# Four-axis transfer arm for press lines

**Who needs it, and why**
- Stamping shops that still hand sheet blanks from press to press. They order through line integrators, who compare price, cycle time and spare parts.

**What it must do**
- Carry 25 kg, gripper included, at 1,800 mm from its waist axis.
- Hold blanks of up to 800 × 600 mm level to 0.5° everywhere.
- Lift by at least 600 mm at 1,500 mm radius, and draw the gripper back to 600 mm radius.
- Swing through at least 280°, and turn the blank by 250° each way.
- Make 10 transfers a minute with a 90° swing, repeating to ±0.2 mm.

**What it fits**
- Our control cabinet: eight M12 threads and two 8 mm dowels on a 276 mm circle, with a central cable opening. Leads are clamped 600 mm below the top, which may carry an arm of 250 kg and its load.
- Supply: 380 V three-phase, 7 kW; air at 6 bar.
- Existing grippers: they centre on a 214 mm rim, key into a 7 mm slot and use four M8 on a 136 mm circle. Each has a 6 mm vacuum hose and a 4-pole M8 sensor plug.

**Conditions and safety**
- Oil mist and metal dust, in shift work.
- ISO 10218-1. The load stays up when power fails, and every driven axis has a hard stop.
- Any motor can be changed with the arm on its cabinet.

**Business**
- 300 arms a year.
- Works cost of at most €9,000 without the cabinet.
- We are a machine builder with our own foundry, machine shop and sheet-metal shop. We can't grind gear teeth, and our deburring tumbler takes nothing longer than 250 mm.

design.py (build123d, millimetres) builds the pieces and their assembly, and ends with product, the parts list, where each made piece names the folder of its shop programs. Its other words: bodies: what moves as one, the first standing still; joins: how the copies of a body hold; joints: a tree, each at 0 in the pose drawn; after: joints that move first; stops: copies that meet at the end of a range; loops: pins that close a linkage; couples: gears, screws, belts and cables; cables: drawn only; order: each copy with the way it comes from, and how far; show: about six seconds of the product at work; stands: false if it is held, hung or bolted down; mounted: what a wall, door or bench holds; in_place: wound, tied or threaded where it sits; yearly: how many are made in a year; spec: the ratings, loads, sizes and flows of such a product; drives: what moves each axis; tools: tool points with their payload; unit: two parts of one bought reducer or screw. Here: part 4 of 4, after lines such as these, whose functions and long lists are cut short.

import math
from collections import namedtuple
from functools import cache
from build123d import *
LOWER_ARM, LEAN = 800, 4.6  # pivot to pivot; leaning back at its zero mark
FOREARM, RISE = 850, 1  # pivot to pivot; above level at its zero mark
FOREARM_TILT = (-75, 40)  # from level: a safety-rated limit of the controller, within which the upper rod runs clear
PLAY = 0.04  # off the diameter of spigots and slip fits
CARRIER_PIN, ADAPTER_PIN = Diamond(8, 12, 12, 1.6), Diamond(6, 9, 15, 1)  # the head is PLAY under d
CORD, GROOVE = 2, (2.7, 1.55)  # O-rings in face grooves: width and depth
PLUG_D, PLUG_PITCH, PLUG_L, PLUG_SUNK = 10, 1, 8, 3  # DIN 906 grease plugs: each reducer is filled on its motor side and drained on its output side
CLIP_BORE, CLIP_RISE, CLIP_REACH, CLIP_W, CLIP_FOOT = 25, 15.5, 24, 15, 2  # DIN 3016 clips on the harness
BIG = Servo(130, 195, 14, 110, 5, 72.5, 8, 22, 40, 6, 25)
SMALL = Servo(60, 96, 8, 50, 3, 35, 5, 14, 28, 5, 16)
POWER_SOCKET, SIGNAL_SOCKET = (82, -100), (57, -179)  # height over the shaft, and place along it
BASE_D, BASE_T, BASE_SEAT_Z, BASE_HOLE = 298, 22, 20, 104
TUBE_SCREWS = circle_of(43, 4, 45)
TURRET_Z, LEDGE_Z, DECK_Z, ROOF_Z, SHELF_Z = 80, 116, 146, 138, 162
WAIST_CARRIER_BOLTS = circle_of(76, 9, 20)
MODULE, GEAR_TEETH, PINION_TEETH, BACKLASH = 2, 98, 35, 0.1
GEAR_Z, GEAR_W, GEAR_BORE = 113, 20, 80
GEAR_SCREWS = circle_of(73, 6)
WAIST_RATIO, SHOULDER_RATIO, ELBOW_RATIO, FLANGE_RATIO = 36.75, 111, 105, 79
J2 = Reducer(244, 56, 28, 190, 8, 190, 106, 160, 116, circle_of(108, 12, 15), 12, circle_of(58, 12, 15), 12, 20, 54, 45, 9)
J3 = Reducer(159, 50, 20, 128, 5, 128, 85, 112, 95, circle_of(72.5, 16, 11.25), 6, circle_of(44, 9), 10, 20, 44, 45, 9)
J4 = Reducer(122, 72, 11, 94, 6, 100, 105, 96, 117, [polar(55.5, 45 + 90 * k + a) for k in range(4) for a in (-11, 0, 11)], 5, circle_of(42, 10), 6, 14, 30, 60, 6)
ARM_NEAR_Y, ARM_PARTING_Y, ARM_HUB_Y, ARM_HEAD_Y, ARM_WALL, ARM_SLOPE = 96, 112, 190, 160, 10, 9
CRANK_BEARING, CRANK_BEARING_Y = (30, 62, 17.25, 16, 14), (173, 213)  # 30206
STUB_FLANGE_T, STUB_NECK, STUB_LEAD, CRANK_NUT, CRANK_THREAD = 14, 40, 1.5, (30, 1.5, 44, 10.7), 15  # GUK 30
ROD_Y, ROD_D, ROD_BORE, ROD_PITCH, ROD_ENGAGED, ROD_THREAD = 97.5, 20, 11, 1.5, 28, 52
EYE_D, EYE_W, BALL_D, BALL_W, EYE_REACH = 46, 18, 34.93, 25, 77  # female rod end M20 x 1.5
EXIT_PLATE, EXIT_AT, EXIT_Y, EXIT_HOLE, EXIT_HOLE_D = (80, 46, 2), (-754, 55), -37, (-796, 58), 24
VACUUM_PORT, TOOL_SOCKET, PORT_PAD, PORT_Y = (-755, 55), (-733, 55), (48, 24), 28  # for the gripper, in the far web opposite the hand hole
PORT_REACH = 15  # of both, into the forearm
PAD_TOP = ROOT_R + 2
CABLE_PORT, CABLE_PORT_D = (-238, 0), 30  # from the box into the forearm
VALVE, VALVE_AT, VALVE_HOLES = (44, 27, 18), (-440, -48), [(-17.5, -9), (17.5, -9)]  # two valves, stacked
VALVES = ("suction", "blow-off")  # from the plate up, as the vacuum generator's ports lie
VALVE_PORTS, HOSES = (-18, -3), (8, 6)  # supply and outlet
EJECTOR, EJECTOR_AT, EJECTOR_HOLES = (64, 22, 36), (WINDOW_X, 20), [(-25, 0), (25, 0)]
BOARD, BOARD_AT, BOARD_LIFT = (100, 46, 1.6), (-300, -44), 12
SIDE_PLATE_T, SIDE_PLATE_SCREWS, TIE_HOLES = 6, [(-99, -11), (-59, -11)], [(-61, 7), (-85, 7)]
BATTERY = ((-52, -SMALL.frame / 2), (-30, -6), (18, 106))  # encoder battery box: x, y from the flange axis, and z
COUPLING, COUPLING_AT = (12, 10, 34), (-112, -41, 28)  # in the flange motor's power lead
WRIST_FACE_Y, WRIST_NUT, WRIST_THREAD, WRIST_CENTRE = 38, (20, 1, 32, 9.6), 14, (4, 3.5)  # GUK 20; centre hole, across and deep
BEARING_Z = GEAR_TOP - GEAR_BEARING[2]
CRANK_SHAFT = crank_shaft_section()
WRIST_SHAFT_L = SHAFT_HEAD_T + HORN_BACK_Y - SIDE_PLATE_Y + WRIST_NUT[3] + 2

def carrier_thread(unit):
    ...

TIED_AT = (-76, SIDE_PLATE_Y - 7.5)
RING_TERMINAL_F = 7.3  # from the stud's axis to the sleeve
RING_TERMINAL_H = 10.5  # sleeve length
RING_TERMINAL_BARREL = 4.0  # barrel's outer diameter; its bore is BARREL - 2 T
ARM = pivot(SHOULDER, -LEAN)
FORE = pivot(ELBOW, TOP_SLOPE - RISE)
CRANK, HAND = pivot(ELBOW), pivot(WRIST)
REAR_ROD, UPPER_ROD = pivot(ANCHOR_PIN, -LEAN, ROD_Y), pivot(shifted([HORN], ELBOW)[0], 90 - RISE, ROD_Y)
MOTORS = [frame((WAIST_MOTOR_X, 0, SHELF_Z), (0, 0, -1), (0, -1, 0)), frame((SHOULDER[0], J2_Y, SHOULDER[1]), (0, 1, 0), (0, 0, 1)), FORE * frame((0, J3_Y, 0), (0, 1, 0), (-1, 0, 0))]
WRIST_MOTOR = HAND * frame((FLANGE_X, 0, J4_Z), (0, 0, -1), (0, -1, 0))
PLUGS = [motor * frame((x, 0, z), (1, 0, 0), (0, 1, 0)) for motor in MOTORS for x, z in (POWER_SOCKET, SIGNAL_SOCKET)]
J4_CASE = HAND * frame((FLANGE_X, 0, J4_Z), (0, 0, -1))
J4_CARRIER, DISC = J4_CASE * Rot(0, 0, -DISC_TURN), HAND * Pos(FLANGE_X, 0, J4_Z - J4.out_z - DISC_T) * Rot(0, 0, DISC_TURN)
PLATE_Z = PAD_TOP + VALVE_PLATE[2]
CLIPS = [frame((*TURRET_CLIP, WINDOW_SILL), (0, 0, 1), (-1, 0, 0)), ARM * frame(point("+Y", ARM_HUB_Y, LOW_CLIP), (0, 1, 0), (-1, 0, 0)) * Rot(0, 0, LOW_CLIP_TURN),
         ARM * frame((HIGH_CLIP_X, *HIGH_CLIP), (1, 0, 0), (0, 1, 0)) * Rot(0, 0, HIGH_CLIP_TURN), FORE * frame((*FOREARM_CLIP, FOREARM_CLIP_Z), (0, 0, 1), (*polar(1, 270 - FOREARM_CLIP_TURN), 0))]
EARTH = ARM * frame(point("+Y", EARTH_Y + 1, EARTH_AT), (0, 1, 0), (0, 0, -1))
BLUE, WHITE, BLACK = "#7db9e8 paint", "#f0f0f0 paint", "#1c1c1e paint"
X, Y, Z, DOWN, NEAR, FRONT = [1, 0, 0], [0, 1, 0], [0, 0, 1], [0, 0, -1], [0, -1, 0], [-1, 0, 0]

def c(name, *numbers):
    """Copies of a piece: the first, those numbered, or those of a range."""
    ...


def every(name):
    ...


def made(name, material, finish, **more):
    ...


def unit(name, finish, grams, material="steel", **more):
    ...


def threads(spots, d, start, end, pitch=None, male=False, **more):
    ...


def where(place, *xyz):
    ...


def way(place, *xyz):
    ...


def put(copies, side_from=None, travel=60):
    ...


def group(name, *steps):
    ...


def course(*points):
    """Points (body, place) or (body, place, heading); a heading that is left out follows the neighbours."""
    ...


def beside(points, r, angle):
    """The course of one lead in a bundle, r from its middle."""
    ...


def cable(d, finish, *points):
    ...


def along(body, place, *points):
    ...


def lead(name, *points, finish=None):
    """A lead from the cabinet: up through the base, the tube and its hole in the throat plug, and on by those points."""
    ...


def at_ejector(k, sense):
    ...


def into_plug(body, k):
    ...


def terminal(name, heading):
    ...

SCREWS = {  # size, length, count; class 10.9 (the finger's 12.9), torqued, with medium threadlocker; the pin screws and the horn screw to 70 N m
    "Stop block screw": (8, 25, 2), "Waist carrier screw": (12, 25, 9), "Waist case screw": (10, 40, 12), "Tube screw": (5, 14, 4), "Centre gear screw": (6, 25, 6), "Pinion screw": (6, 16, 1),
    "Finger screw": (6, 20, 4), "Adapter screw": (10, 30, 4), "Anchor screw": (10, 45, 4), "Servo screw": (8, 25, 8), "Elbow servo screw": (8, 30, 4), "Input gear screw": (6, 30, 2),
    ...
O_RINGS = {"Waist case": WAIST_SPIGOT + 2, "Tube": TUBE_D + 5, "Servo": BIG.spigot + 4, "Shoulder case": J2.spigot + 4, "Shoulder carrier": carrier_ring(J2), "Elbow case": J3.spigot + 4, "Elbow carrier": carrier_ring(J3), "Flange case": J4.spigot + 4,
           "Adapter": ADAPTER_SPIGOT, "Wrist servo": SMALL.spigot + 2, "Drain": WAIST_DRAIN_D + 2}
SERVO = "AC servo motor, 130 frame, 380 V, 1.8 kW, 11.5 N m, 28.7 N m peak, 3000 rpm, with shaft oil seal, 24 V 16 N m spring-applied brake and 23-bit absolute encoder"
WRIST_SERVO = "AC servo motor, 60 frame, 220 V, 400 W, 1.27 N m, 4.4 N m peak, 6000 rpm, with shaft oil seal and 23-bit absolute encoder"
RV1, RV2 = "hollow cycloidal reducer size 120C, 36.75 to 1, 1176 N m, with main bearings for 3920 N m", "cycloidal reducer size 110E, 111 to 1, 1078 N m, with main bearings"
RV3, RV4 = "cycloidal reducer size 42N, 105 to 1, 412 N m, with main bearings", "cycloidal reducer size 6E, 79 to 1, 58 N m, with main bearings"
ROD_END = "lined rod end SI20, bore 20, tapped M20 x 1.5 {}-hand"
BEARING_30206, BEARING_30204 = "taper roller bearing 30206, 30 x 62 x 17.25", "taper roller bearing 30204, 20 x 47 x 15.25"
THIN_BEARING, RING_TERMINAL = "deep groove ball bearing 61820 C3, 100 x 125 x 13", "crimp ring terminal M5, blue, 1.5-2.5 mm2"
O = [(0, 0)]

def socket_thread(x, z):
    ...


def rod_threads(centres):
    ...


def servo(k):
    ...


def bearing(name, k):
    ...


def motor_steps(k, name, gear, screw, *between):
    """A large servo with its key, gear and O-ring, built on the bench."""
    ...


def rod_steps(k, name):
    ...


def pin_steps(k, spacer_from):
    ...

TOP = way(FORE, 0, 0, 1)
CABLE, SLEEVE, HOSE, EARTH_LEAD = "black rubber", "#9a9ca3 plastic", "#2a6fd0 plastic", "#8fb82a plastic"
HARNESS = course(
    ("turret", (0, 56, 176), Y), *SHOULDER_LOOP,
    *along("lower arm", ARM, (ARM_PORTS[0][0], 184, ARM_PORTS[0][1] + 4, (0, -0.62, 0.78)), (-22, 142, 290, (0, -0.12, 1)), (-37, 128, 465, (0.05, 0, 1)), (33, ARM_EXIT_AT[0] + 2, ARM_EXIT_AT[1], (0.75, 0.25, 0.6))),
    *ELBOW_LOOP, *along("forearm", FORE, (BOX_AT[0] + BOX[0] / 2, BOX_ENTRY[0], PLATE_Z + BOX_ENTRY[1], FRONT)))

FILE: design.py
# The turret's own leads leave through the cowl's rear wall
RISER = course(("turret", (22, 20, 185), (0.55, 0.25, 0.8)), ("turret", (53, 15, 240), (0.2, -0.42, 0.88)), ("turret", (50, -22, 292), (0, -0.5, 0.86)))
# The flange motor's leads: down into the forearm, out at its tip, and in a loop under the wrist pivot
TO_WRIST = course(
    *along("forearm", FORE, (*CABLE_PORT, PAD_TOP + 2, (-0.5, 0, -0.87)), (-310, 0, 58, FRONT), (-748, 0, 66, FRONT), (EXIT_HOLE[0], EXIT_Y + 2, EXIT_HOLE[1], (0, -1, -0.3))),
    *along("wrist", HAND, (-40, -95, -75, (-1, 0, 0.1)), (*TIED_AT, TIE_HOLES[0][1], Z), (-68, -44, 58, (0.2, 0.3, 1))))
product = {
    "name": "Four-axis stamping transfer arm",
    "yearly": 300,
    "pieces": {
        **made("Base plate", "structural steel S355", "#22354d paint"), **made("Stop block", "steel C45", "zinc steel"), **made("Stop finger", "structural steel S355", "blackened steel"),
        **made("Cable tube", "steel C45", "blackened steel"), **made("Throat plug", "rubber NBR", "black rubber"), **made("Stop sleeve", "TPU", "black rubber"),
        **made("Centre gear", "alloy steel 42CrMo4", "steel"), **made("Waist pinion", "alloy steel 42CrMo4", "steel"),
        **made("Turret", "ductile iron", BLUE), **made("Motor adapter", "steel C45", "zinc steel"), **made("Rod anchor", "ductile iron", WHITE),
        **made("Lower arm", "ductile iron", BLUE), **made("Shoulder cover", "mild steel S235", BLUE),
        **made("Forearm", "aluminium A356", WHITE), **made("Exit plate", "mild steel S235", BLACK), **made("Valve plate", "mild steel S235", WHITE),
        **made("Box band", "steel DC01", WHITE), **made("Box side", "steel DC01", WHITE), **made("Box window side", "steel DC01", WHITE), **made("Terminal board", "FR4", "green plastic"),
        **made("Crank shaft", "alloy steel 42CrMo4", "blackened steel", threads=threads(O, CRANK_NUT[0], CRANK_SHAFT[-1][1] - CRANK_THREAD, CRANK_SHAFT[-1][1], CRANK_NUT[1], True)),
        **made("Bell crank", "aluminium A356", WHITE), **made("Crank cap", "aluminium 6061-T6", WHITE),
        **made("Rear rod", "steel C45", "blackened steel", threads=rod_threads(LOWER_ARM)), **made("Upper rod", "steel C45", "blackened steel", threads=rod_threads(FOREARM)),
        **made("Crank sleeve", "steel C45", "blackened steel"), **made("Wrist sleeve", "steel C45", "blackened steel"),
        **made("Rod pin", "alloy steel 42CrMo4", "blackened steel"), **made("Pin spacer", "steel C45", "blackened steel"),
        **made("Wrist housing", "aluminium A356", WHITE), **made("Wrist spacer", "steel C45", "blackened steel"), **made("Side plate", "mild steel S235", BLACK),
        **made("Wrist shaft", "alloy steel 42CrMo4", "blackened steel", threads=threads(O, WRIST_NUT[0], WRIST_SHAFT_L - WRIST_THREAD, WRIST_SHAFT_L, WRIST_NUT[1], True)),
        **made("Tool disc", "aluminium 6061-T6", "#a89f94 anodised aluminium"),
        **{name: {"bought": f"ISO4762 M{d}x{long}", "finish": "blackened steel"} for name, (d, long, count) in SCREWS.items()},
        **{f"{name} O-ring": {"bought": f"ORING {bore}x{CORD}", "material": "rubber NBR"} for name, bore in O_RINGS.items()},
        "Servo stator": unit(SERVO, BLACK, 5200, threads=socket_thread(*POWER_SOCKET)), "Servo brake": unit(SERVO, BLACK, 1600),
        "Servo encoder": unit(SERVO, BLACK, 400, "aluminium", threads=socket_thread(*SIGNAL_SOCKET)),
        "Servo rotor": unit(SERVO, "ground steel", 2200, threads=threads(O, 6, BIG.shaft_l, BIG.shaft_l - 18)),
        "Wrist servo stator": unit(WRIST_SERVO, BLACK, 950), "Wrist servo rotor": unit(WRIST_SERVO, "ground steel", 300, threads=threads(O, 5, SMALL.shaft_l, SMALL.shaft_l - 18)),
        "Servo key": unit("parallel key DIN6885 A 6 x 6 x 25, steel C45", "steel", 7), "Wrist servo key": unit("parallel key DIN6885 A 5 x 5 x 16, steel C45", "steel", 3),
        "Motor plug": unit("circular plug size 20, elbow, keyed, with cable clamp, 500 V 23 A", "#41453a paint", 110, "aluminium", threads=threads(O, 28, 0, 10, 1.5)),
        "Waist reducer case": unit(RV1, "#1d2026 paint", 6300), "Waist reducer seal ring": unit(RV1, "ground steel", 1700),
        "Waist reducer carrier": unit(RV1, "ground steel", 11500, threads=threads(WAIST_CARRIER_BOLTS, 12, BASE_SEAT_Z, BASE_SEAT_Z + 22) + threads(TUBE_SCREWS, 5, BASE_SEAT_Z, BASE_SEAT_Z + 12)),
        "Waist reducer sun gear": unit(RV1, "ground steel", 1900, threads=threads(GEAR_SCREWS, 6, GEAR_Z, GEAR_Z - 12)),
        **{name: piece for joint, sold, size, finish, out, grams in (("Shoulder", RV2, J2, "blackened steel", "ground steel", (7400, 10000, 200)), ("Elbow", RV3, J3, "blackened steel", "ground steel", (2700, 3600, 200)),
                                                                     ("Flange", RV4, J4, "steel", "blackened steel", (900, 1600, 100)))
           for name, piece in ((f"{joint} reducer case", unit(sold, finish, grams[0])), (f"{joint} input gear", unit(sold, "ground steel", grams[2])),
                               (f"{joint} reducer carrier", unit(sold, out, grams[1], threads=threads(size.out_bolts, size.out_screw, size.out_z, size.out_z - carrier_thread(size))
                                                                + threads(O, PLUG_D, size.out_z + 3, size.out_z + 1 - PLUG_L, PLUG_PITCH) * (size is J4))))},
        "Gear bearing inner ring": unit(THIN_BEARING, "ground steel", 165, "bearing steel"), "Gear bearing outer ring": unit(THIN_BEARING, "ground steel", 145, "bearing steel"),
        "Crank bearing cup": unit(BEARING_30206, "ground steel", 80, "bearing steel"), "Crank bearing cone": unit(BEARING_30206, "ground steel", 150, "bearing steel"),
        "Wrist bearing cup": unit(BEARING_30204, "ground steel", 40, "bearing steel"), "Wrist bearing cone": unit(BEARING_30204, "ground steel", 80, "bearing steel"),
        "Tube seal": unit("rotary shaft seal 65 x 85 x 10, type A, nbr", "black rubber", 30, "rubber NBR"), "Crank seal": unit("rotary shaft seal 40 x 62 x 7, type A, nbr", "black rubber", 16, "rubber NBR"),
        "Wrist seal": unit("rotary shaft seal 28 x 47 x 7, type A, nbr", "black rubber", 11, "rubber NBR"),
        "Crank nut": unit("self-locking slotted nut GUK M30 x 1.5, with nylon ring", "zinc steel", 55, threads=threads(O, CRANK_NUT[0], 0, CRANK_NUT[3], CRANK_NUT[1])),
        "Wrist nut": unit("self-locking slotted nut GUK M20 x 1, with nylon ring", "zinc steel", 28, threads=threads(O, WRIST_NUT[0], 0, WRIST_NUT[3], WRIST_NUT[1])),
        **{name: piece for start, hand in (("Rod end", "right"), ("Left-hand rod end", "left")) for name, piece in (
            (start, unit(ROD_END.format(hand), "zinc steel", 286, threads=threads(O, ROD_D, -EYE_REACH, 33 - EYE_REACH, ROD_PITCH, hand=hand))), (f"{start} ball", unit(ROD_END.format(hand), "chrome", 94, "bearing steel")))},
        "Rod nut": {"bought": "ISO4032 M20x1.5", "finish": "zinc steel"}, "Horn nut": {"bought": "ISO4032 M12"},
        "Left-hand rod nut": unit("hexagon nut M20 x 1.5, left-hand", "zinc steel", 65, threads=threads(O, ROD_D, 0, 18, ROD_PITCH, hand="left")),
        "Pinion washer": unit("shaft end washer 6.4 x 30 x 2", "zinc steel", 10), "Stand-off": {"bought": f"STANDOFF M3x{BOARD_LIFT}"},
        **{name: {"bought": f"ISO2338 {size}"} for name, size in (  # m6 in H7 holes, drawn at their nominal size
            ("Anchor dowel", "8x20"), ("Disc dowel", "5x12"))},
        **{name: unit(f"diamond locating pin, hardened steel, shank {size.d} p6 x {size.shank}, head {size.d - PLAY:g} x {size.head}", "ground steel", grams)
           for name, size, grams in (("Adapter dowel", ADAPTER_PIN, 4), ("Carrier dowel", CARRIER_PIN, 8))},
        "Stop pin": unit("hardened dowel pin 20 m6 x 50, steel, ISO 8734", "ground steel", 122), "Horn washer": {"bought": "ISO7089 M12"},
        "Grease plug": unit("taper screw plug DIN906 M10x1, steel, hexagon socket 5", "zinc steel", 4, threads=threads(O, PLUG_D, 0, -PLUG_L, PLUG_PITCH, True)),
        "Vacuum port": unit("bulkhead push-in coupling M12 x 1 for 6 mm hose, vacuum to 10 bar", "nickel", 16, "brass", threads=threads(O, 12, 0, -12, 1, True)),
        "Tool socket": unit("circular connector M8 A, 4 pins, panel, front mount, 30 V, 3 A", "nickel", 6, "brass", threads=threads(O, 10, 0, -12, 0.75, True)),
        "Lead coupling": unit("keyed in-line plug and socket with latch, 4 poles, 600 V 9 A", "#26282c plastic", 6, "PA6"),
        "Blow-off valve": unit("stacking pneumatic solenoid valve 2/2 with common supply, no exhaust, push-in ports, 24 V DC 2.5 W, closed at rest", "#2d4f86 plastic", 115, "aluminium"),
        "Solenoid valve": unit("stacking pneumatic solenoid valve 3/2 with common supply, push-in ports, 24 V DC 2.5 W, open at rest", "#2d4f86 plastic", 115, "aluminium"),
        "Vacuum generator": unit("vacuum generator 1.5 mm nozzle, with 12 mm push-in exhaust elbow, non-return valve, blow-off port and 24 V digital pressure switch", "#c9ccd0 plastic", 190, "aluminium"),
        "Encoder battery": unit("encoder battery box with a 3.6 V lithium cell, in line with the feedback lead", "#26282c plastic", 50, "ABS"),
        "Cable tie": unit("nylon cable tie, black, 4.8 wide, 370 long", "black plastic", 2, "PA6"),
        "Bundle tie": unit("nylon cable tie, black, 2.5 wide, 100 long", "black plastic", 0.3, "PA6"),
        "Grommet": unit("slit rubber grommet for a 30 mm hole with a 24 mm slot under it, 1.5 mm panel", "black rubber", 5, "rubber"), "Port grommet": unit("rubber grommet for a 30 mm hole, 5 mm panel", "black rubber", 5, "rubber"),
        "Side plug": unit("blind rubber grommet for an 18 mm hole, 1.5 mm panel", "black rubber", 2, "rubber"), "Exhaust grommet": unit("rubber grommet for a 16 mm hole, 1.5 mm panel, bore 12", "black rubber", 1, "rubber"),
        "Silencer": unit("silencer with 12 mm push-in stem", "#c9ccd0 plastic", 10, "PA6"),
        "Window pane": unit("clear hard PVC pane 48 x 80, stepped to fit a 36 x 74 window in 1.5 mm sheet", "#dcebf2 plastic", 16, "pvc"),
        "Rod end boot": unit("rubber boot for rod end SI20", "black rubber", 2, "rubber NBR"),
        "Harness clip": unit("rubber-lined steel P-clip DIN3016, 25 mm, 15 wide, for M6", "black rubber", 16),
        "Earth terminal": unit(RING_TERMINAL, "tin", 0.76, "copper, tinned"), "Earth terminal sleeve": unit(RING_TERMINAL, "blue plastic", 0.09, "pvc"), "Earth washer": {"bought": "ISO7089 M5"}, "Earth spring washer": {"bought": "DIN137 M5"},
        "Port plug": unit("blanking plug for an 8 mm push-in port", "#2a6fd0 plastic", 1, "PBT"), "Wrist shim": unit("shim ring DIN988 20 x 28, 0.1 to 1 as measured", "steel", 1),
    },
    "bodies": {
        "base": c("Base plate"),
        "turret": c("Turret") + c("Waist reducer case") + c("Waist reducer seal ring") + c("Waist case O-ring") + every("Waist case screw") + c("Gear bearing inner ring") + c("Tube seal") + c("Throat plug") + c("Stop pin") + c("Stop sleeve") + c("Stop finger") + every("Finger screw")
        + c("Grease plug", 1, 2) + c("Harness clip") + c("Clip screw") + c("Motor adapter") + c("Adapter O-ring") + every("Adapter screw") + c("Adapter dowel") + c("Rod anchor") + every("Anchor screw") + c("Anchor dowel", 1, 2) + servo(1) + servo(2) + c("Servo O-ring", 1, 2) + every("Servo screw")
        + c("Motor plug", 1, 2, 3, 4) + c("Shoulder reducer case") + c("Shoulder case O-ring") + every("Shoulder case screw") + c("Rod pin") + c("Pin spacer") + c("Pin screw") + c("Rod end ball"),
        "centre gear": c("Waist reducer sun gear") + c("Centre gear") + every("Centre gear screw") + c("Gear bearing outer ring"),
        "waist rotor": c("Servo rotor") + c("Servo key") + c("Waist pinion") + c("Pinion washer") + c("Pinion screw"),
        "shoulder rotor": c("Servo rotor", 2) + c("Servo key", 2) + c("Shoulder input gear") + c("Input gear screw"),
        "lower arm": c("Lower arm") + c("Shoulder reducer carrier") + c("Shoulder carrier O-ring") + every("Shoulder carrier screw") + c("Shoulder cover") + every("Cover screw") + c("Grease plug", 3, 7)
        + c("Harness clip", 2, 3) + c("Clip screw", 2, 3) + c("Earth terminal") + c("Earth terminal sleeve") + c("Earth washer") + c("Earth spring washer") + c("Earth screw")
        + c("Elbow reducer carrier") + c("Elbow carrier O-ring") + every("Elbow carrier screw") + c("Crank shaft") + c("Crank bearing cone", 1, 2) + c("Crank sleeve") + c("Crank nut"),
        "forearm": c("Forearm") + c("Elbow reducer case") + c("Elbow case O-ring") + every("Elbow case screw") + servo(3) + c("Servo O-ring", 3) + every("Elbow servo screw") + c("Motor plug", 5, 6) + c("Grease plug", 4)
        + c("Stop pin", 2, 3) + c("Stop sleeve", 2, 3) + c("Vacuum port") + c("Tool socket")
        + c("Harness clip", 4) + c("Clip screw", 4) + c("Port plug") + c("Port grommet") + c("Window pane") + c("Side plug") + c("Exhaust grommet") + c("Silencer")
        + c("Exit plate") + every("Exit plate screw") + c("Valve plate") + every("Valve plate screw") + c("Solenoid valve") + c("Blow-off valve") + every("Valve screw") + c("Vacuum generator") + every("Generator screw") + c("Stand-off", 1, 2, 3, 4)
        + c("Terminal board") + every("Board screw") + c("Box band") + c("Box side") + c("Box window side") + c("Grommet") + every("Box screw") + c("Wrist bearing cup", 1, 2) + c("Wrist seal", 1, 2),
        "elbow rotor": c("Servo rotor", 3) + c("Servo key", 3) + c("Elbow input gear") + c("Input gear screw", 2),
        "crank": c("Bell crank") + c("Crank bearing cup", 1, 2) + c("Crank seal") + c("Crank cap") + every("Cap screw") + c("Rod pin", 2, 3) + c("Pin spacer", 2, 3) + c("Pin screw", 2, 3) + c("Left-hand rod end ball") + c("Rod end ball", 2),
        "rear rod": c("Rear rod") + c("Rod end boot", range(1, 5)) + c("Rod end") + c("Left-hand rod end") + c("Rod nut") + c("Left-hand rod nut"),
        "upper rod": c("Upper rod") + c("Rod end boot", range(5, 9)) + c("Rod end", 2) + c("Left-hand rod end", 2) + c("Rod nut", 2) + c("Left-hand rod nut", 2),
        "wrist": c("Wrist housing") + c("Wrist shaft") + c("Wrist spacer", 1, 2) + c("Wrist bearing cone", 1, 2) + c("Wrist sleeve") + c("Side plate") + every("Side plate screw") + c("Wrist nut") + c("Wrist servo stator") + every("Wrist servo screw")
        + c("Wrist servo O-ring") + c("Wrist shim") + c("Encoder battery") + c("Cable tie", 1, 2) + c("Bundle tie") + c("Lead coupling")
        + c("Flange reducer case") + c("Flange case O-ring") + every("Flange case screw") + c("Grease plug", 5) + c("Rod pin", 4) + c("Pin spacer", 4) + c("Horn washer") + c("Horn screw") + c("Horn nut") + c("Left-hand rod end ball", 2),
        "flange rotor": c("Wrist servo rotor") + c("Wrist servo key") + c("Flange input gear") + c("Flange gear screw"),
        "flange": c("Flange reducer carrier") + c("Grease plug", 8) + c("Disc dowel") + c("Tool disc") + every("Disc screw"),
    },

    "joins": [["Box band-1", "Box side-1", "weld"], ["Box band-1", "Box window side-1", "weld"], ["Tube seal-1", "Turret-1", "press"], ["Throat plug-1", "Turret-1", "press"],
              ["Carrier dowel-1", "Base plate-1", "press"], ["Disc dowel-1", "Flange reducer carrier-1", "press"],
              *[[f"Stop pin-{k}", holder, "press"] for k, holder in enumerate(("Turret-1", "Forearm-1", "Forearm-1"), 1)], *[[f"Stop sleeve-{k}", f"Stop pin-{k}", "press"] for k in (1, 2, 3)],
              ["Gear bearing outer ring-1", "Centre gear-1", "press"], ["Crank seal-1", "Bell crank-1", "press"], ["Adapter dowel-1", "Turret-1", "press"],
              *[[piece, holder, "press"] for name, holder in (("Crank bearing cup", "Bell crank-1"), ("Wrist bearing cup", "Forearm-1"), ("Wrist seal", "Forearm-1"), ("Anchor dowel", "Turret-1")) for piece in c(name, 1, 2)],
              *[[piece, "Valve plate-1", "press"] for piece in c("Stand-off", 1, 2, 3, 4)],
              *[[tie, held, "tie"] for tie in c("Cable tie", 1, 2) for held in ("Wrist servo stator-1", "Encoder battery-1")], ["Bundle tie-1", "Side plate-1", "tie"],
              ["Window pane-1", "Box window side-1", "press"],
              *[[f"Rod end boot-{2 * n + m}", holder, "press"] for n, holder in enumerate(("Rod end-1", "Left-hand rod end-1", "Rod end-2", "Left-hand rod end-2")) for m in (1, 2)],
              ["Port plug-1", "Solenoid valve-1", "press"], ["Silencer-1", "Vacuum generator-1", "press"]],  # the valve port's collet grips its plug; the exhaust elbow has an O-ring and no collet, so that the silencer pulls out
    "joints": [
        {"name": "waist", "type": "hinge", "on": "base", "moves": "turret", "at": [0, 0, TURRET_Z], "axis": Z, "range": [-160, 160]},
        {"name": "shoulder", "type": "hinge", "on": "turret", "moves": "lower arm", "at": where(ARM, 0, ARM_NEAR_Y, 0), "axis": NEAR, "range": [-35, 75]},
        # Shoulder and elbow together set the forearm's tilt; the controller's limit on it is the wrist pivot's range
        {"name": "elbow", "type": "hinge", "on": "lower arm", "moves": "forearm", "at": where(FORE, 0, ARM_NEAR_Y - 10, 0), "axis": Y, "range": [-25, 75], "after": {"shoulder": 50}},
        {"name": "crank", "type": "hinge", "on": "lower arm", "moves": "crank", "at": where(CRANK, 0, sum(CRANK_BEARING_Y) / 2, 0), "axis": Y},
        {"name": "rear rod", "type": "hinge", "on": "turret", "moves": "rear rod", "at": where(REAR_ROD, 0, 0, 0), "axis": NEAR},
        {"name": "wrist pivot", "type": "hinge", "on": "forearm", "moves": "wrist", "at": where(HAND, 0, 0, 0), "axis": Y, "range": [RISE - FOREARM_TILT[1], RISE - FOREARM_TILT[0]]},
        {"name": "upper rod", "type": "hinge", "on": "crank", "moves": "upper rod", "at": where(UPPER_ROD, 0, 0, 0), "axis": Y},
        {"name": "flange", "type": "hinge", "on": "wrist", "moves": "flange", "at": where(J4_CASE, 0, 0, J4.body_z), "axis": Z, "range": [-300, 300]},
        {"name": "centre gear", "type": "hinge", "on": "turret", "moves": "centre gear", "at": [0, 0, BEARING_Z], "axis": Z},
        {"name": "waist rotor", "type": "hinge", "on": "turret", "moves": "waist rotor", "at": where(MOTORS[0], 0, 0, 0), "axis": Z},
        {"name": "shoulder rotor", "type": "hinge", "on": "turret", "moves": "shoulder rotor", "at": where(MOTORS[1], 0, 0, 0), "axis": NEAR},
        {"name": "elbow rotor", "type": "hinge", "on": "forearm", "moves": "elbow rotor", "at": where(MOTORS[2], 0, 0, 0), "axis": Y},
        {"name": "flange rotor", "type": "hinge", "on": "wrist", "moves": "flange rotor", "at": where(WRIST_MOTOR, 0, 0, 0), "axis": Z},
    ],
    "stops": [*[{"joint": "waist", "at": at, "between": ["Stop finger-1", "Stop block-1"]} for at in (-169.8, 169.8)],
              *[{"joint": "shoulder", "at": at, "between": ["Lower arm-1", "Stop sleeve-1"]} for at in (-38.2, 77.9)],
              {"joint": "elbow", "at": -27.9, "between": ["Stop sleeve-3", "Lower arm-1"]}, {"joint": "elbow", "at": 77.8, "between": ["Stop sleeve-2", "Lower arm-1"]}],
    "loops": [{"between": ["rear rod", "crank"], "at": where(REAR_ROD, 0, 0, LOWER_ARM), "axis": Y}, {"between": ["upper rod", "wrist"], "at": where(UPPER_ROD, 0, 0, FOREARM), "axis": Y}],
    "couples": [
        {"follows": "centre gear", "drive": "waist", "ratio": -WAIST_RATIO, "between": ["Waist reducer sun gear-1", "Waist reducer carrier-1"], "unit": True},
        {"follows": "waist rotor", "drive": "centre gear", "ratio": -GEAR_TEETH / PINION_TEETH, "between": ["Waist pinion-1", "Centre gear-1"]},
        {"follows": "shoulder rotor", "drive": "shoulder", "ratio": SHOULDER_RATIO, "between": ["Shoulder input gear-1", "Shoulder reducer carrier-1"], "unit": True},
        {"follows": "elbow rotor", "drive": "elbow", "ratio": -ELBOW_RATIO, "between": ["Elbow input gear-1", "Elbow reducer carrier-1"], "unit": True},
        {"follows": "flange rotor", "drive": "flange", "ratio": FLANGE_RATIO, "between": ["Flange input gear-1", "Flange reducer carrier-1"], "unit": True},
    ],
    # Torques: the motor's, times the ratio and 0.8 to 0.85, or the reducer's rating where that is lower
    "drives": [
        {"joint": "waist", "by": ["Servo stator-1", "Servo rotor-1"], "rated": 950, "peak": 2350, "speed": 174.7, "brake": True},
        {"joint": "shoulder", "by": ["Servo stator-2", "Servo rotor-2"], "rated": 1070, "peak": 2690, "speed": 162.1, "brake": True},
        {"joint": "elbow", "by": ["Servo stator-3", "Servo rotor-3"], "rated": 412, "peak": 1029, "speed": 171.3, "brake": True},
        {"joint": "flange", "by": ["Wrist servo stator-1", "Wrist servo rotor-1"], "rated": 58, "peak": 117, "speed": 455.6, "brake": False},
    ],
    "tools": [{"on": "Tool disc-1", "at": where(DISC, 0, 0, 0), "payload_kg": 25}],
    # The arm stands on its cabinet, which is left out. The leads pass the open base without a joint, and hang on to a clamp 600 mm lower, with a drip loop under it;
    # each ends there in the small keyed plug of its own driver or terminal strip, and is pulled in or changed from the motor's end, that plug first.
    # From the throat plug to that clamp they twist by 160 degrees on 740 mm, 215 a metre, in torsion cable for 360. They are drawn from the base's underside on
    # Rails: 380 V three-phase and neutral, 7 kW, behind a 16 A breaker, feeds drivers 1 to 3; 220 V, from one phase and neutral behind a 6 A breaker, feeds driver 4;
    # 24 V feeds the brakes behind a 4 A fuse, and the valve box behind a 1 A fuse of its own; each driver gives its encoder 5 V, 0.2 A. Air: 6 bar by an 8 mm hose.
    # Waist, shoulder, elbow: drivers 1 to 3, 6 A and 15 A peak, by 4 x 1.5 + 2 x 0.75 mm2 (phases, earth, and the brake, 24 V 0.9 A, from its relay) and plugs for 23 A.
    # Flange: driver 4, 2.8 A and 9 A peak, by 4 x 0.75 mm2. Drivers 3 and 4 limit their current to the reducers' ratings.
    # Encoders: 3 screened pairs each (5 V, data, back-up). Each lead has a 3.6 V cell of its own, which stays with it when its driver is unplugged:
    # the three large ones in a box at the lead's cabinet end, the flange's in the battery box on its motor.
    # Valve box, by 7 x 0.34 mm2 and the terminal board: two outputs for the valves, 24 V 0.1 A each; three inputs, for the pressure switch and for the gripper's part and double-blank sensors.
    # The suction valve is the lower one, and feeds the generator's nozzle; it is open at rest, so the cups hold on when power fails. The blow-off valve is the upper one; it has no exhaust, so the cups' line is shut while it rests.
    # Earth: the base by its bolts to the cabinet's bare pad; each motor's earth core earths its frame and the link that it is screwed to; the lower arm, which carries no motor, has a 1.5 mm2 lead and a screw of its own.
    # The stop buttons on cabinet and pendant open a two-channel safety relay, which cuts all four drivers' torque and lets the brakes close. The arm has no fan.
    "cables": [
        lead("waist power", *beside(RISER, 6, 225), ("turret", (24, -62, 324)), ("turret", (-14, -102, 308)), ("turret", (4, -134, 270)), into_plug("turret", 0)),
        lead("waist encoder", *beside(RISER, 6, 135), ("turret", (28, -42, 333)), ("turret", (12, -88, 346)), into_plug("turret", 1)),
        lead("shoulder power", *beside(RISER, 6, 45), ("turret", (56, -42, 365)), ("turret", (22, -74, 408)), into_plug("turret", 2)),
        lead("shoulder encoder", *beside(RISER, 6, 315), ("turret", (56, -68, 352)), ("turret", (30, -140, 384)), into_plug("turret", 3)),
        lead("elbow power", *beside(HARNESS[:-1], 7, 0), ("forearm", (-222, -6, 1222), (-0.45, -0.55, 0.7)), ("forearm", (-226, -53, 1241), (0.25, -1, -0.2)), ("forearm", (-203, -87, 1201), (0.3, -0.2, -0.9)), into_plug("forearm", 4)),
        lead("elbow encoder", *beside(HARNESS[:-1], 8, 65), ("forearm", (-220, -20, 1212)), ("forearm", (-222, -88, 1232)), ("forearm", (-188, -152, 1200)), into_plug("forearm", 5)),
        lead("flange power", *beside(HARNESS, 8, 120), *beside(TO_WRIST, 3.5, 90),
             *along("wrist", HAND, (-63, -41, 94, (0.1, 0, 1)), (-88, -42, 122, FRONT), (-113, -42, 94, DOWN), (*COUPLING_AT[:2], COUPLING_AT[2] + COUPLING[2], DOWN))),
        cable(3.5, CABLE, *along("wrist", HAND, (*COUPLING_AT, DOWN), (-99, -40, 16.5, X), (-86, -38, 32, Z))),  # and on from its coupling to the motor
        lead("flange encoder", *beside(HARNESS, 8, 170), *beside(TO_WRIST, 3.5, 270),
             *along("wrist", HAND, (-65, -32, 95), (-80, -30, 128), (-112, -22, 130), (-131, -18, BATTERY[2][1], (-0.2, 0, -1)))),
        cable(5, CABLE, *along("wrist", HAND, (-127, BATTERY[1][1], 36, Y), (-127, 20, 66, Z), (-124, 16, 104), (-104, -4, 124), (-92, -26, 122), (-90, -36, 107, (0, -0.2, -1)))),  # and on from the battery box to the motor
        lead("earth", *HARNESS[:3], ("lower arm", (-92, 212, 280), (0.08, -0.1, 1)), *along("lower arm", EARTH, (RING_TERMINAL_F + RING_TERMINAL_H, 0, RING_TERMINAL_BARREL / 2, FRONT)), finish=EARTH_LEAD),
        lead("valve box", *beside(HARNESS, 8, 215), *along("forearm", FORE, (-238, -20, 138, (-1, -0.2, -0.1))), terminal("cabinet", DOWN)),
        lead("air", *beside(HARNESS, 8, 280), *along("forearm", FORE, (-290, 0, 136), (-382, 0, 147), (-436, 16, 135, (-0.9, -0.3, -0.35)),
                                                     (VALVE_AT[0] + VALVE_PORTS[0], VALVE_AT[1] + VALVE[1] / 2 + 4, PLATE_Z + 1.5 * VALVE[2], NEAR)), finish=HOSE),
        *[run for k, name in enumerate(VALVES) for run in (  # each valve's hose to its port of the vacuum generator, and its coil's lead
            cable(6, HOSE, *along("forearm", FORE, (VALVE_AT[0] + VALVE_PORTS[1], VALVE_AT[1] + VALVE[1] / 2 + 4, PLATE_Z + (k + 0.5) * VALVE[2], Y)), at_ejector(k, 1)),
            cable(3, CABLE, terminal(name, Z), *along("forearm", FORE, (-342, -30, 122 + 8 * k), (VALVE_AT[0] + VALVE[0] / 2 + 38, VALVE_AT[1] + 24, PLATE_Z + (k + 0.5) * VALVE[2], FRONT))))],
        cable(6, HOSE, at_ejector(2, -1), *along("forearm", FORE, (-340, -22, 108, X), (-270, -8, 122, X), (CABLE_PORT[0] + 4, -6, PAD_TOP - 2, DOWN),
                              (-275, -12, 46, FRONT), (-715, -14, 50, FRONT), (VACUUM_PORT[0], PORT_Y - PORT_REACH, VACUUM_PORT[1], Y))),  # vacuum, to the gripper's port
        cable(4, CABLE, terminal("tool", Z), *along("forearm", FORE, (-266, -2, 132, X), (CABLE_PORT[0] + 4, 7, PAD_TOP - 2, DOWN),
                              (-275, 8, 46, FRONT), (-700, -4, 48, FRONT), (TOOL_SOCKET[0], PORT_Y - PORT_REACH, TOOL_SOCKET[1], Y))),  # the gripper's sensors; its own hose and lead hang from there to the disc
        cable(3, CABLE, terminal("switch", Z), *along("forearm", FORE, (-352, -30, 148), (EJECTOR_AT[0], EJECTOR_AT[1] - EJECTOR[1] / 2, PLATE_Z + EJECTOR[2] + 20, Y))),  # pressure switch
        cable(CLIP_BORE, SLEEVE, *HARNESS[1:-2]), cable(18, SLEEVE, *RISER[1:]), cable(15, SLEEVE, *TO_WRIST[3:]),  # sleeves and spiral wrap where the bundles lie open
    ],
    "order": [
        group("waist",
              put(c("Waist reducer carrier") + c("Waist reducer case") + c("Waist reducer seal ring") + c("Waist reducer sun gear")), put(c("Waist case O-ring"), Z), put(c("Centre gear"), Z), put(every("Centre gear screw"), Z),
              put(c("Gear bearing inner ring") + c("Gear bearing outer ring"), Z), group("turret", put(c("Turret")), put(c("Harness clip"), Z), put(c("Clip screw"), Z), put(c("Stop pin"), Y), put(c("Throat plug"), DOWN, 70), put(c("Tube seal"), DOWN)), put(["@turret"], Z, 80), put(every("Waist case screw"), DOWN, 90),
              put(c("Tube O-ring"), DOWN), put(c("Cable tube"), DOWN, 140), put(every("Tube screw"), DOWN), put(c("Drain O-ring"), DOWN),
              group("base", put(c("Base plate")), put(c("Stop block"), Z), put(every("Stop block screw"), DOWN), put(c("Carrier dowel"), Z), put(c("Grease plug", 6), Y, 30)),
              put(["@base"], DOWN), put(every("Waist carrier screw"), DOWN)),
        put(["@waist"]),
        put(c("Stop finger"), FRONT), put(every("Finger screw"), FRONT),
        motor_steps(1, "waist motor", "Waist pinion", c("Pinion screw"), c("Pinion washer")), put(["@waist motor"], Z, 70), put(c("Servo screw", 1, 2, 3, 4), Z, 220),
        group("shoulder reducer", put(c("Shoulder reducer case") + c("Shoulder reducer carrier")), put(c("Shoulder case O-ring"), NEAR), put(c("Shoulder carrier O-ring"), Y)),
        put(["@shoulder reducer"], Y, 100), put(every("Shoulder case screw"), Y, 80),
        put(c("Stop sleeve"), Y),
        put(c("Adapter dowel"), NEAR, 120), put(c("Adapter O-ring"), NEAR, 160), put(c("Motor adapter"), NEAR, 160), put(every("Adapter screw"), NEAR, 160),
        motor_steps(2, "shoulder motor", "Shoulder input gear", c("Input gear screw")), put(["@shoulder motor"], NEAR, 200), put(c("Servo screw", 5, 6, 7, 8), NEAR, 220),
        put(c("Anchor dowel", 1, 2), Y), put(c("Rod anchor"), Y), put(every("Anchor screw"), Y),
        put(c("Lower arm"), Y, 100), put(every("Shoulder carrier screw"), Y, 100), put(c("Grease plug", 3), Y), put(c("Grease plug", 7), way(ARM, -1, 0, 0), 30), put(c("Shoulder cover"), Y), put(every("Cover screw"), Y),
        put(c("Earth washer"), Y), put(c("Earth terminal") + c("Earth terminal sleeve"), Y), put(c("Earth spring washer"), Y), put(c("Earth screw"), Y),
        *[put(c(name, k + 1), way(CLIPS[k], 0, 0, 1), 30) for k in (1, 2) for name in ("Harness clip", "Clip screw")],
        group("forearm", put(c("Forearm")), put(c("Stop pin", 2, 3), Y), put(c("Stop sleeve", 2, 3), Y), put(c("Vacuum port") + c("Tool socket"), Y, 30), put(c("Harness clip", 4), TOP), put(c("Clip screw", 4), TOP),
              group("elbow reducer", put(c("Elbow reducer case") + c("Elbow reducer carrier")), put(c("Elbow case O-ring"), NEAR), put(c("Elbow carrier O-ring"), Y)), put(["@elbow reducer"], Y), put(every("Elbow case screw"), Y, 70),
              put(bearing("Wrist", 1), NEAR), put(c("Wrist sleeve"), Y), put(bearing("Wrist", 2), Y), put(c("Wrist seal"), NEAR), put(c("Wrist seal", 2), Y), put(c("Wrist spacer"), NEAR), put(c("Wrist spacer", 2), Y)),
        put(["@forearm"], NEAR, 80), put(c("Crank shaft"), Y), put(every("Elbow carrier screw"), Y, 130),
        motor_steps(3, "elbow motor", "Elbow input gear", c("Input gear screw", 2)), put(["@elbow motor"], NEAR, 140), put(every("Elbow servo screw"), NEAR, 220),
        group("crank", put(c("Bell crank")), put(bearing("Crank", 1), NEAR), put(c("Crank seal"), NEAR), put(c("Crank sleeve"), Y), put(bearing("Crank", 2), Y)),
        put(["@crank"], Y, 120), put(c("Crank nut"), Y), put(c("Crank cap"), Y), put(every("Cap screw"), Y),
        group("wrist", put(c("Wrist housing")),
              group("flange reducer", put(c("Flange reducer case") + c("Flange reducer carrier")), put(c("Flange case O-ring"), Z), put(c("Grease plug", 8) + c("Disc dowel"), DOWN, 20)),
              put(["@flange reducer"], DOWN), put(every("Flange case screw"), DOWN),
              group("wrist motor", put(c("Wrist servo stator") + c("Wrist servo rotor")), put(c("Wrist servo key"), NEAR, 15), put(c("Wrist servo O-ring"), DOWN), put(c("Flange input gear"), DOWN), put(c("Flange gear screw"), DOWN)),
              put(["@wrist motor"], Z, 240), put(every("Wrist servo screw"), Z, 120), put(c("Tool disc"), DOWN), put(every("Disc screw"), DOWN)),
        {"put": ["@wrist"], "path": [[0, 3, 0], [-100, 0, 0]]}, put(c("Wrist shaft"), Y, 160), put(c("Wrist shim"), NEAR), put(c("Side plate"), NEAR), put(every("Side plate screw"), NEAR), put(c("Wrist nut"), NEAR),
        rod_steps(1, "rear rod"), put(["@rear rod"], X, 80), *pin_steps(1, X), *pin_steps(2, X),
        rod_steps(2, "upper rod"), put(["@upper rod"], Z, 80), *pin_steps(3, Z), *pin_steps(4, Z), put(c("Horn washer"), NEAR, 30), put(c("Horn screw"), NEAR, 100), put(c("Horn nut"), Y),
        put(c("Grease plug", 1, 5), NEAR, 30), put(c("Grease plug", 2), FRONT, 30), put(c("Grease plug", 4), TOP, 30),
        *[put(c("Motor plug", k + 1), way(PLUGS[k], 0, 0, 1), 15) for k in (1, 0, 3, 2, 5, 4)],
        group("valves", put(c("Valve plate")), put(c("Stand-off", 1, 2, 3, 4), TOP, 20), put(c("Port grommet"), TOP, 20), put(c("Terminal board"), TOP), put(every("Board screw"), TOP), put(c("Solenoid valve"), TOP), put(c("Blow-off valve"), TOP), put(c("Port plug"), Y, 20),
              put(every("Valve screw"), TOP), put(c("Vacuum generator"), TOP), put(every("Generator screw"), TOP, 90)),
        put(["@valves"], TOP), put(every("Valve plate screw"), TOP, 90),
        group("valve box", put(c("Box band")), put(c("Box side"), NEAR), put(c("Box window side"), Y), put(c("Window pane") + c("Side plug") + c("Exhaust grommet"), Y, 20)), put(["@valve box"], TOP, 100), put(every("Box screw"), TOP),
        put(c("Grommet"), way(FORE, 1, 0, 0), 20), put(c("Silencer"), Y, 30),
        put(c("Exit plate"), NEAR), put(every("Exit plate screw"), NEAR), put(c("Encoder battery"), FRONT), put(c("Lead coupling"), NEAR, 30), {"put": c("Cable tie", 1, 2) + c("Bundle tie"), "in_place": "tied"},
    ],
    "show": [
        {"move": {"waist": -50, "shoulder": 50, "elbow": 22, "flange": 50}, "seconds": 1.3},
        {"move": {"shoulder": 15, "elbow": 12}, "seconds": 0.8},
        {"move": {"waist": 115, "shoulder": -10, "elbow": -20, "flange": -115}, "seconds": 1.4},
        {"move": {"shoulder": 62, "elbow": 42, "flange": -205}, "seconds": 1.1},
        {"move": {"waist": 0, "shoulder": 0, "elbow": 0, "flange": 0}, "seconds": 1.5},
    ],
    "stands": False,
    "mounted": ["Base plate-1"],
    "spec": {"grams": 225000, "loads": [{"on": "Tool disc-1", "newtons": 250, "way": DOWN}]},
}
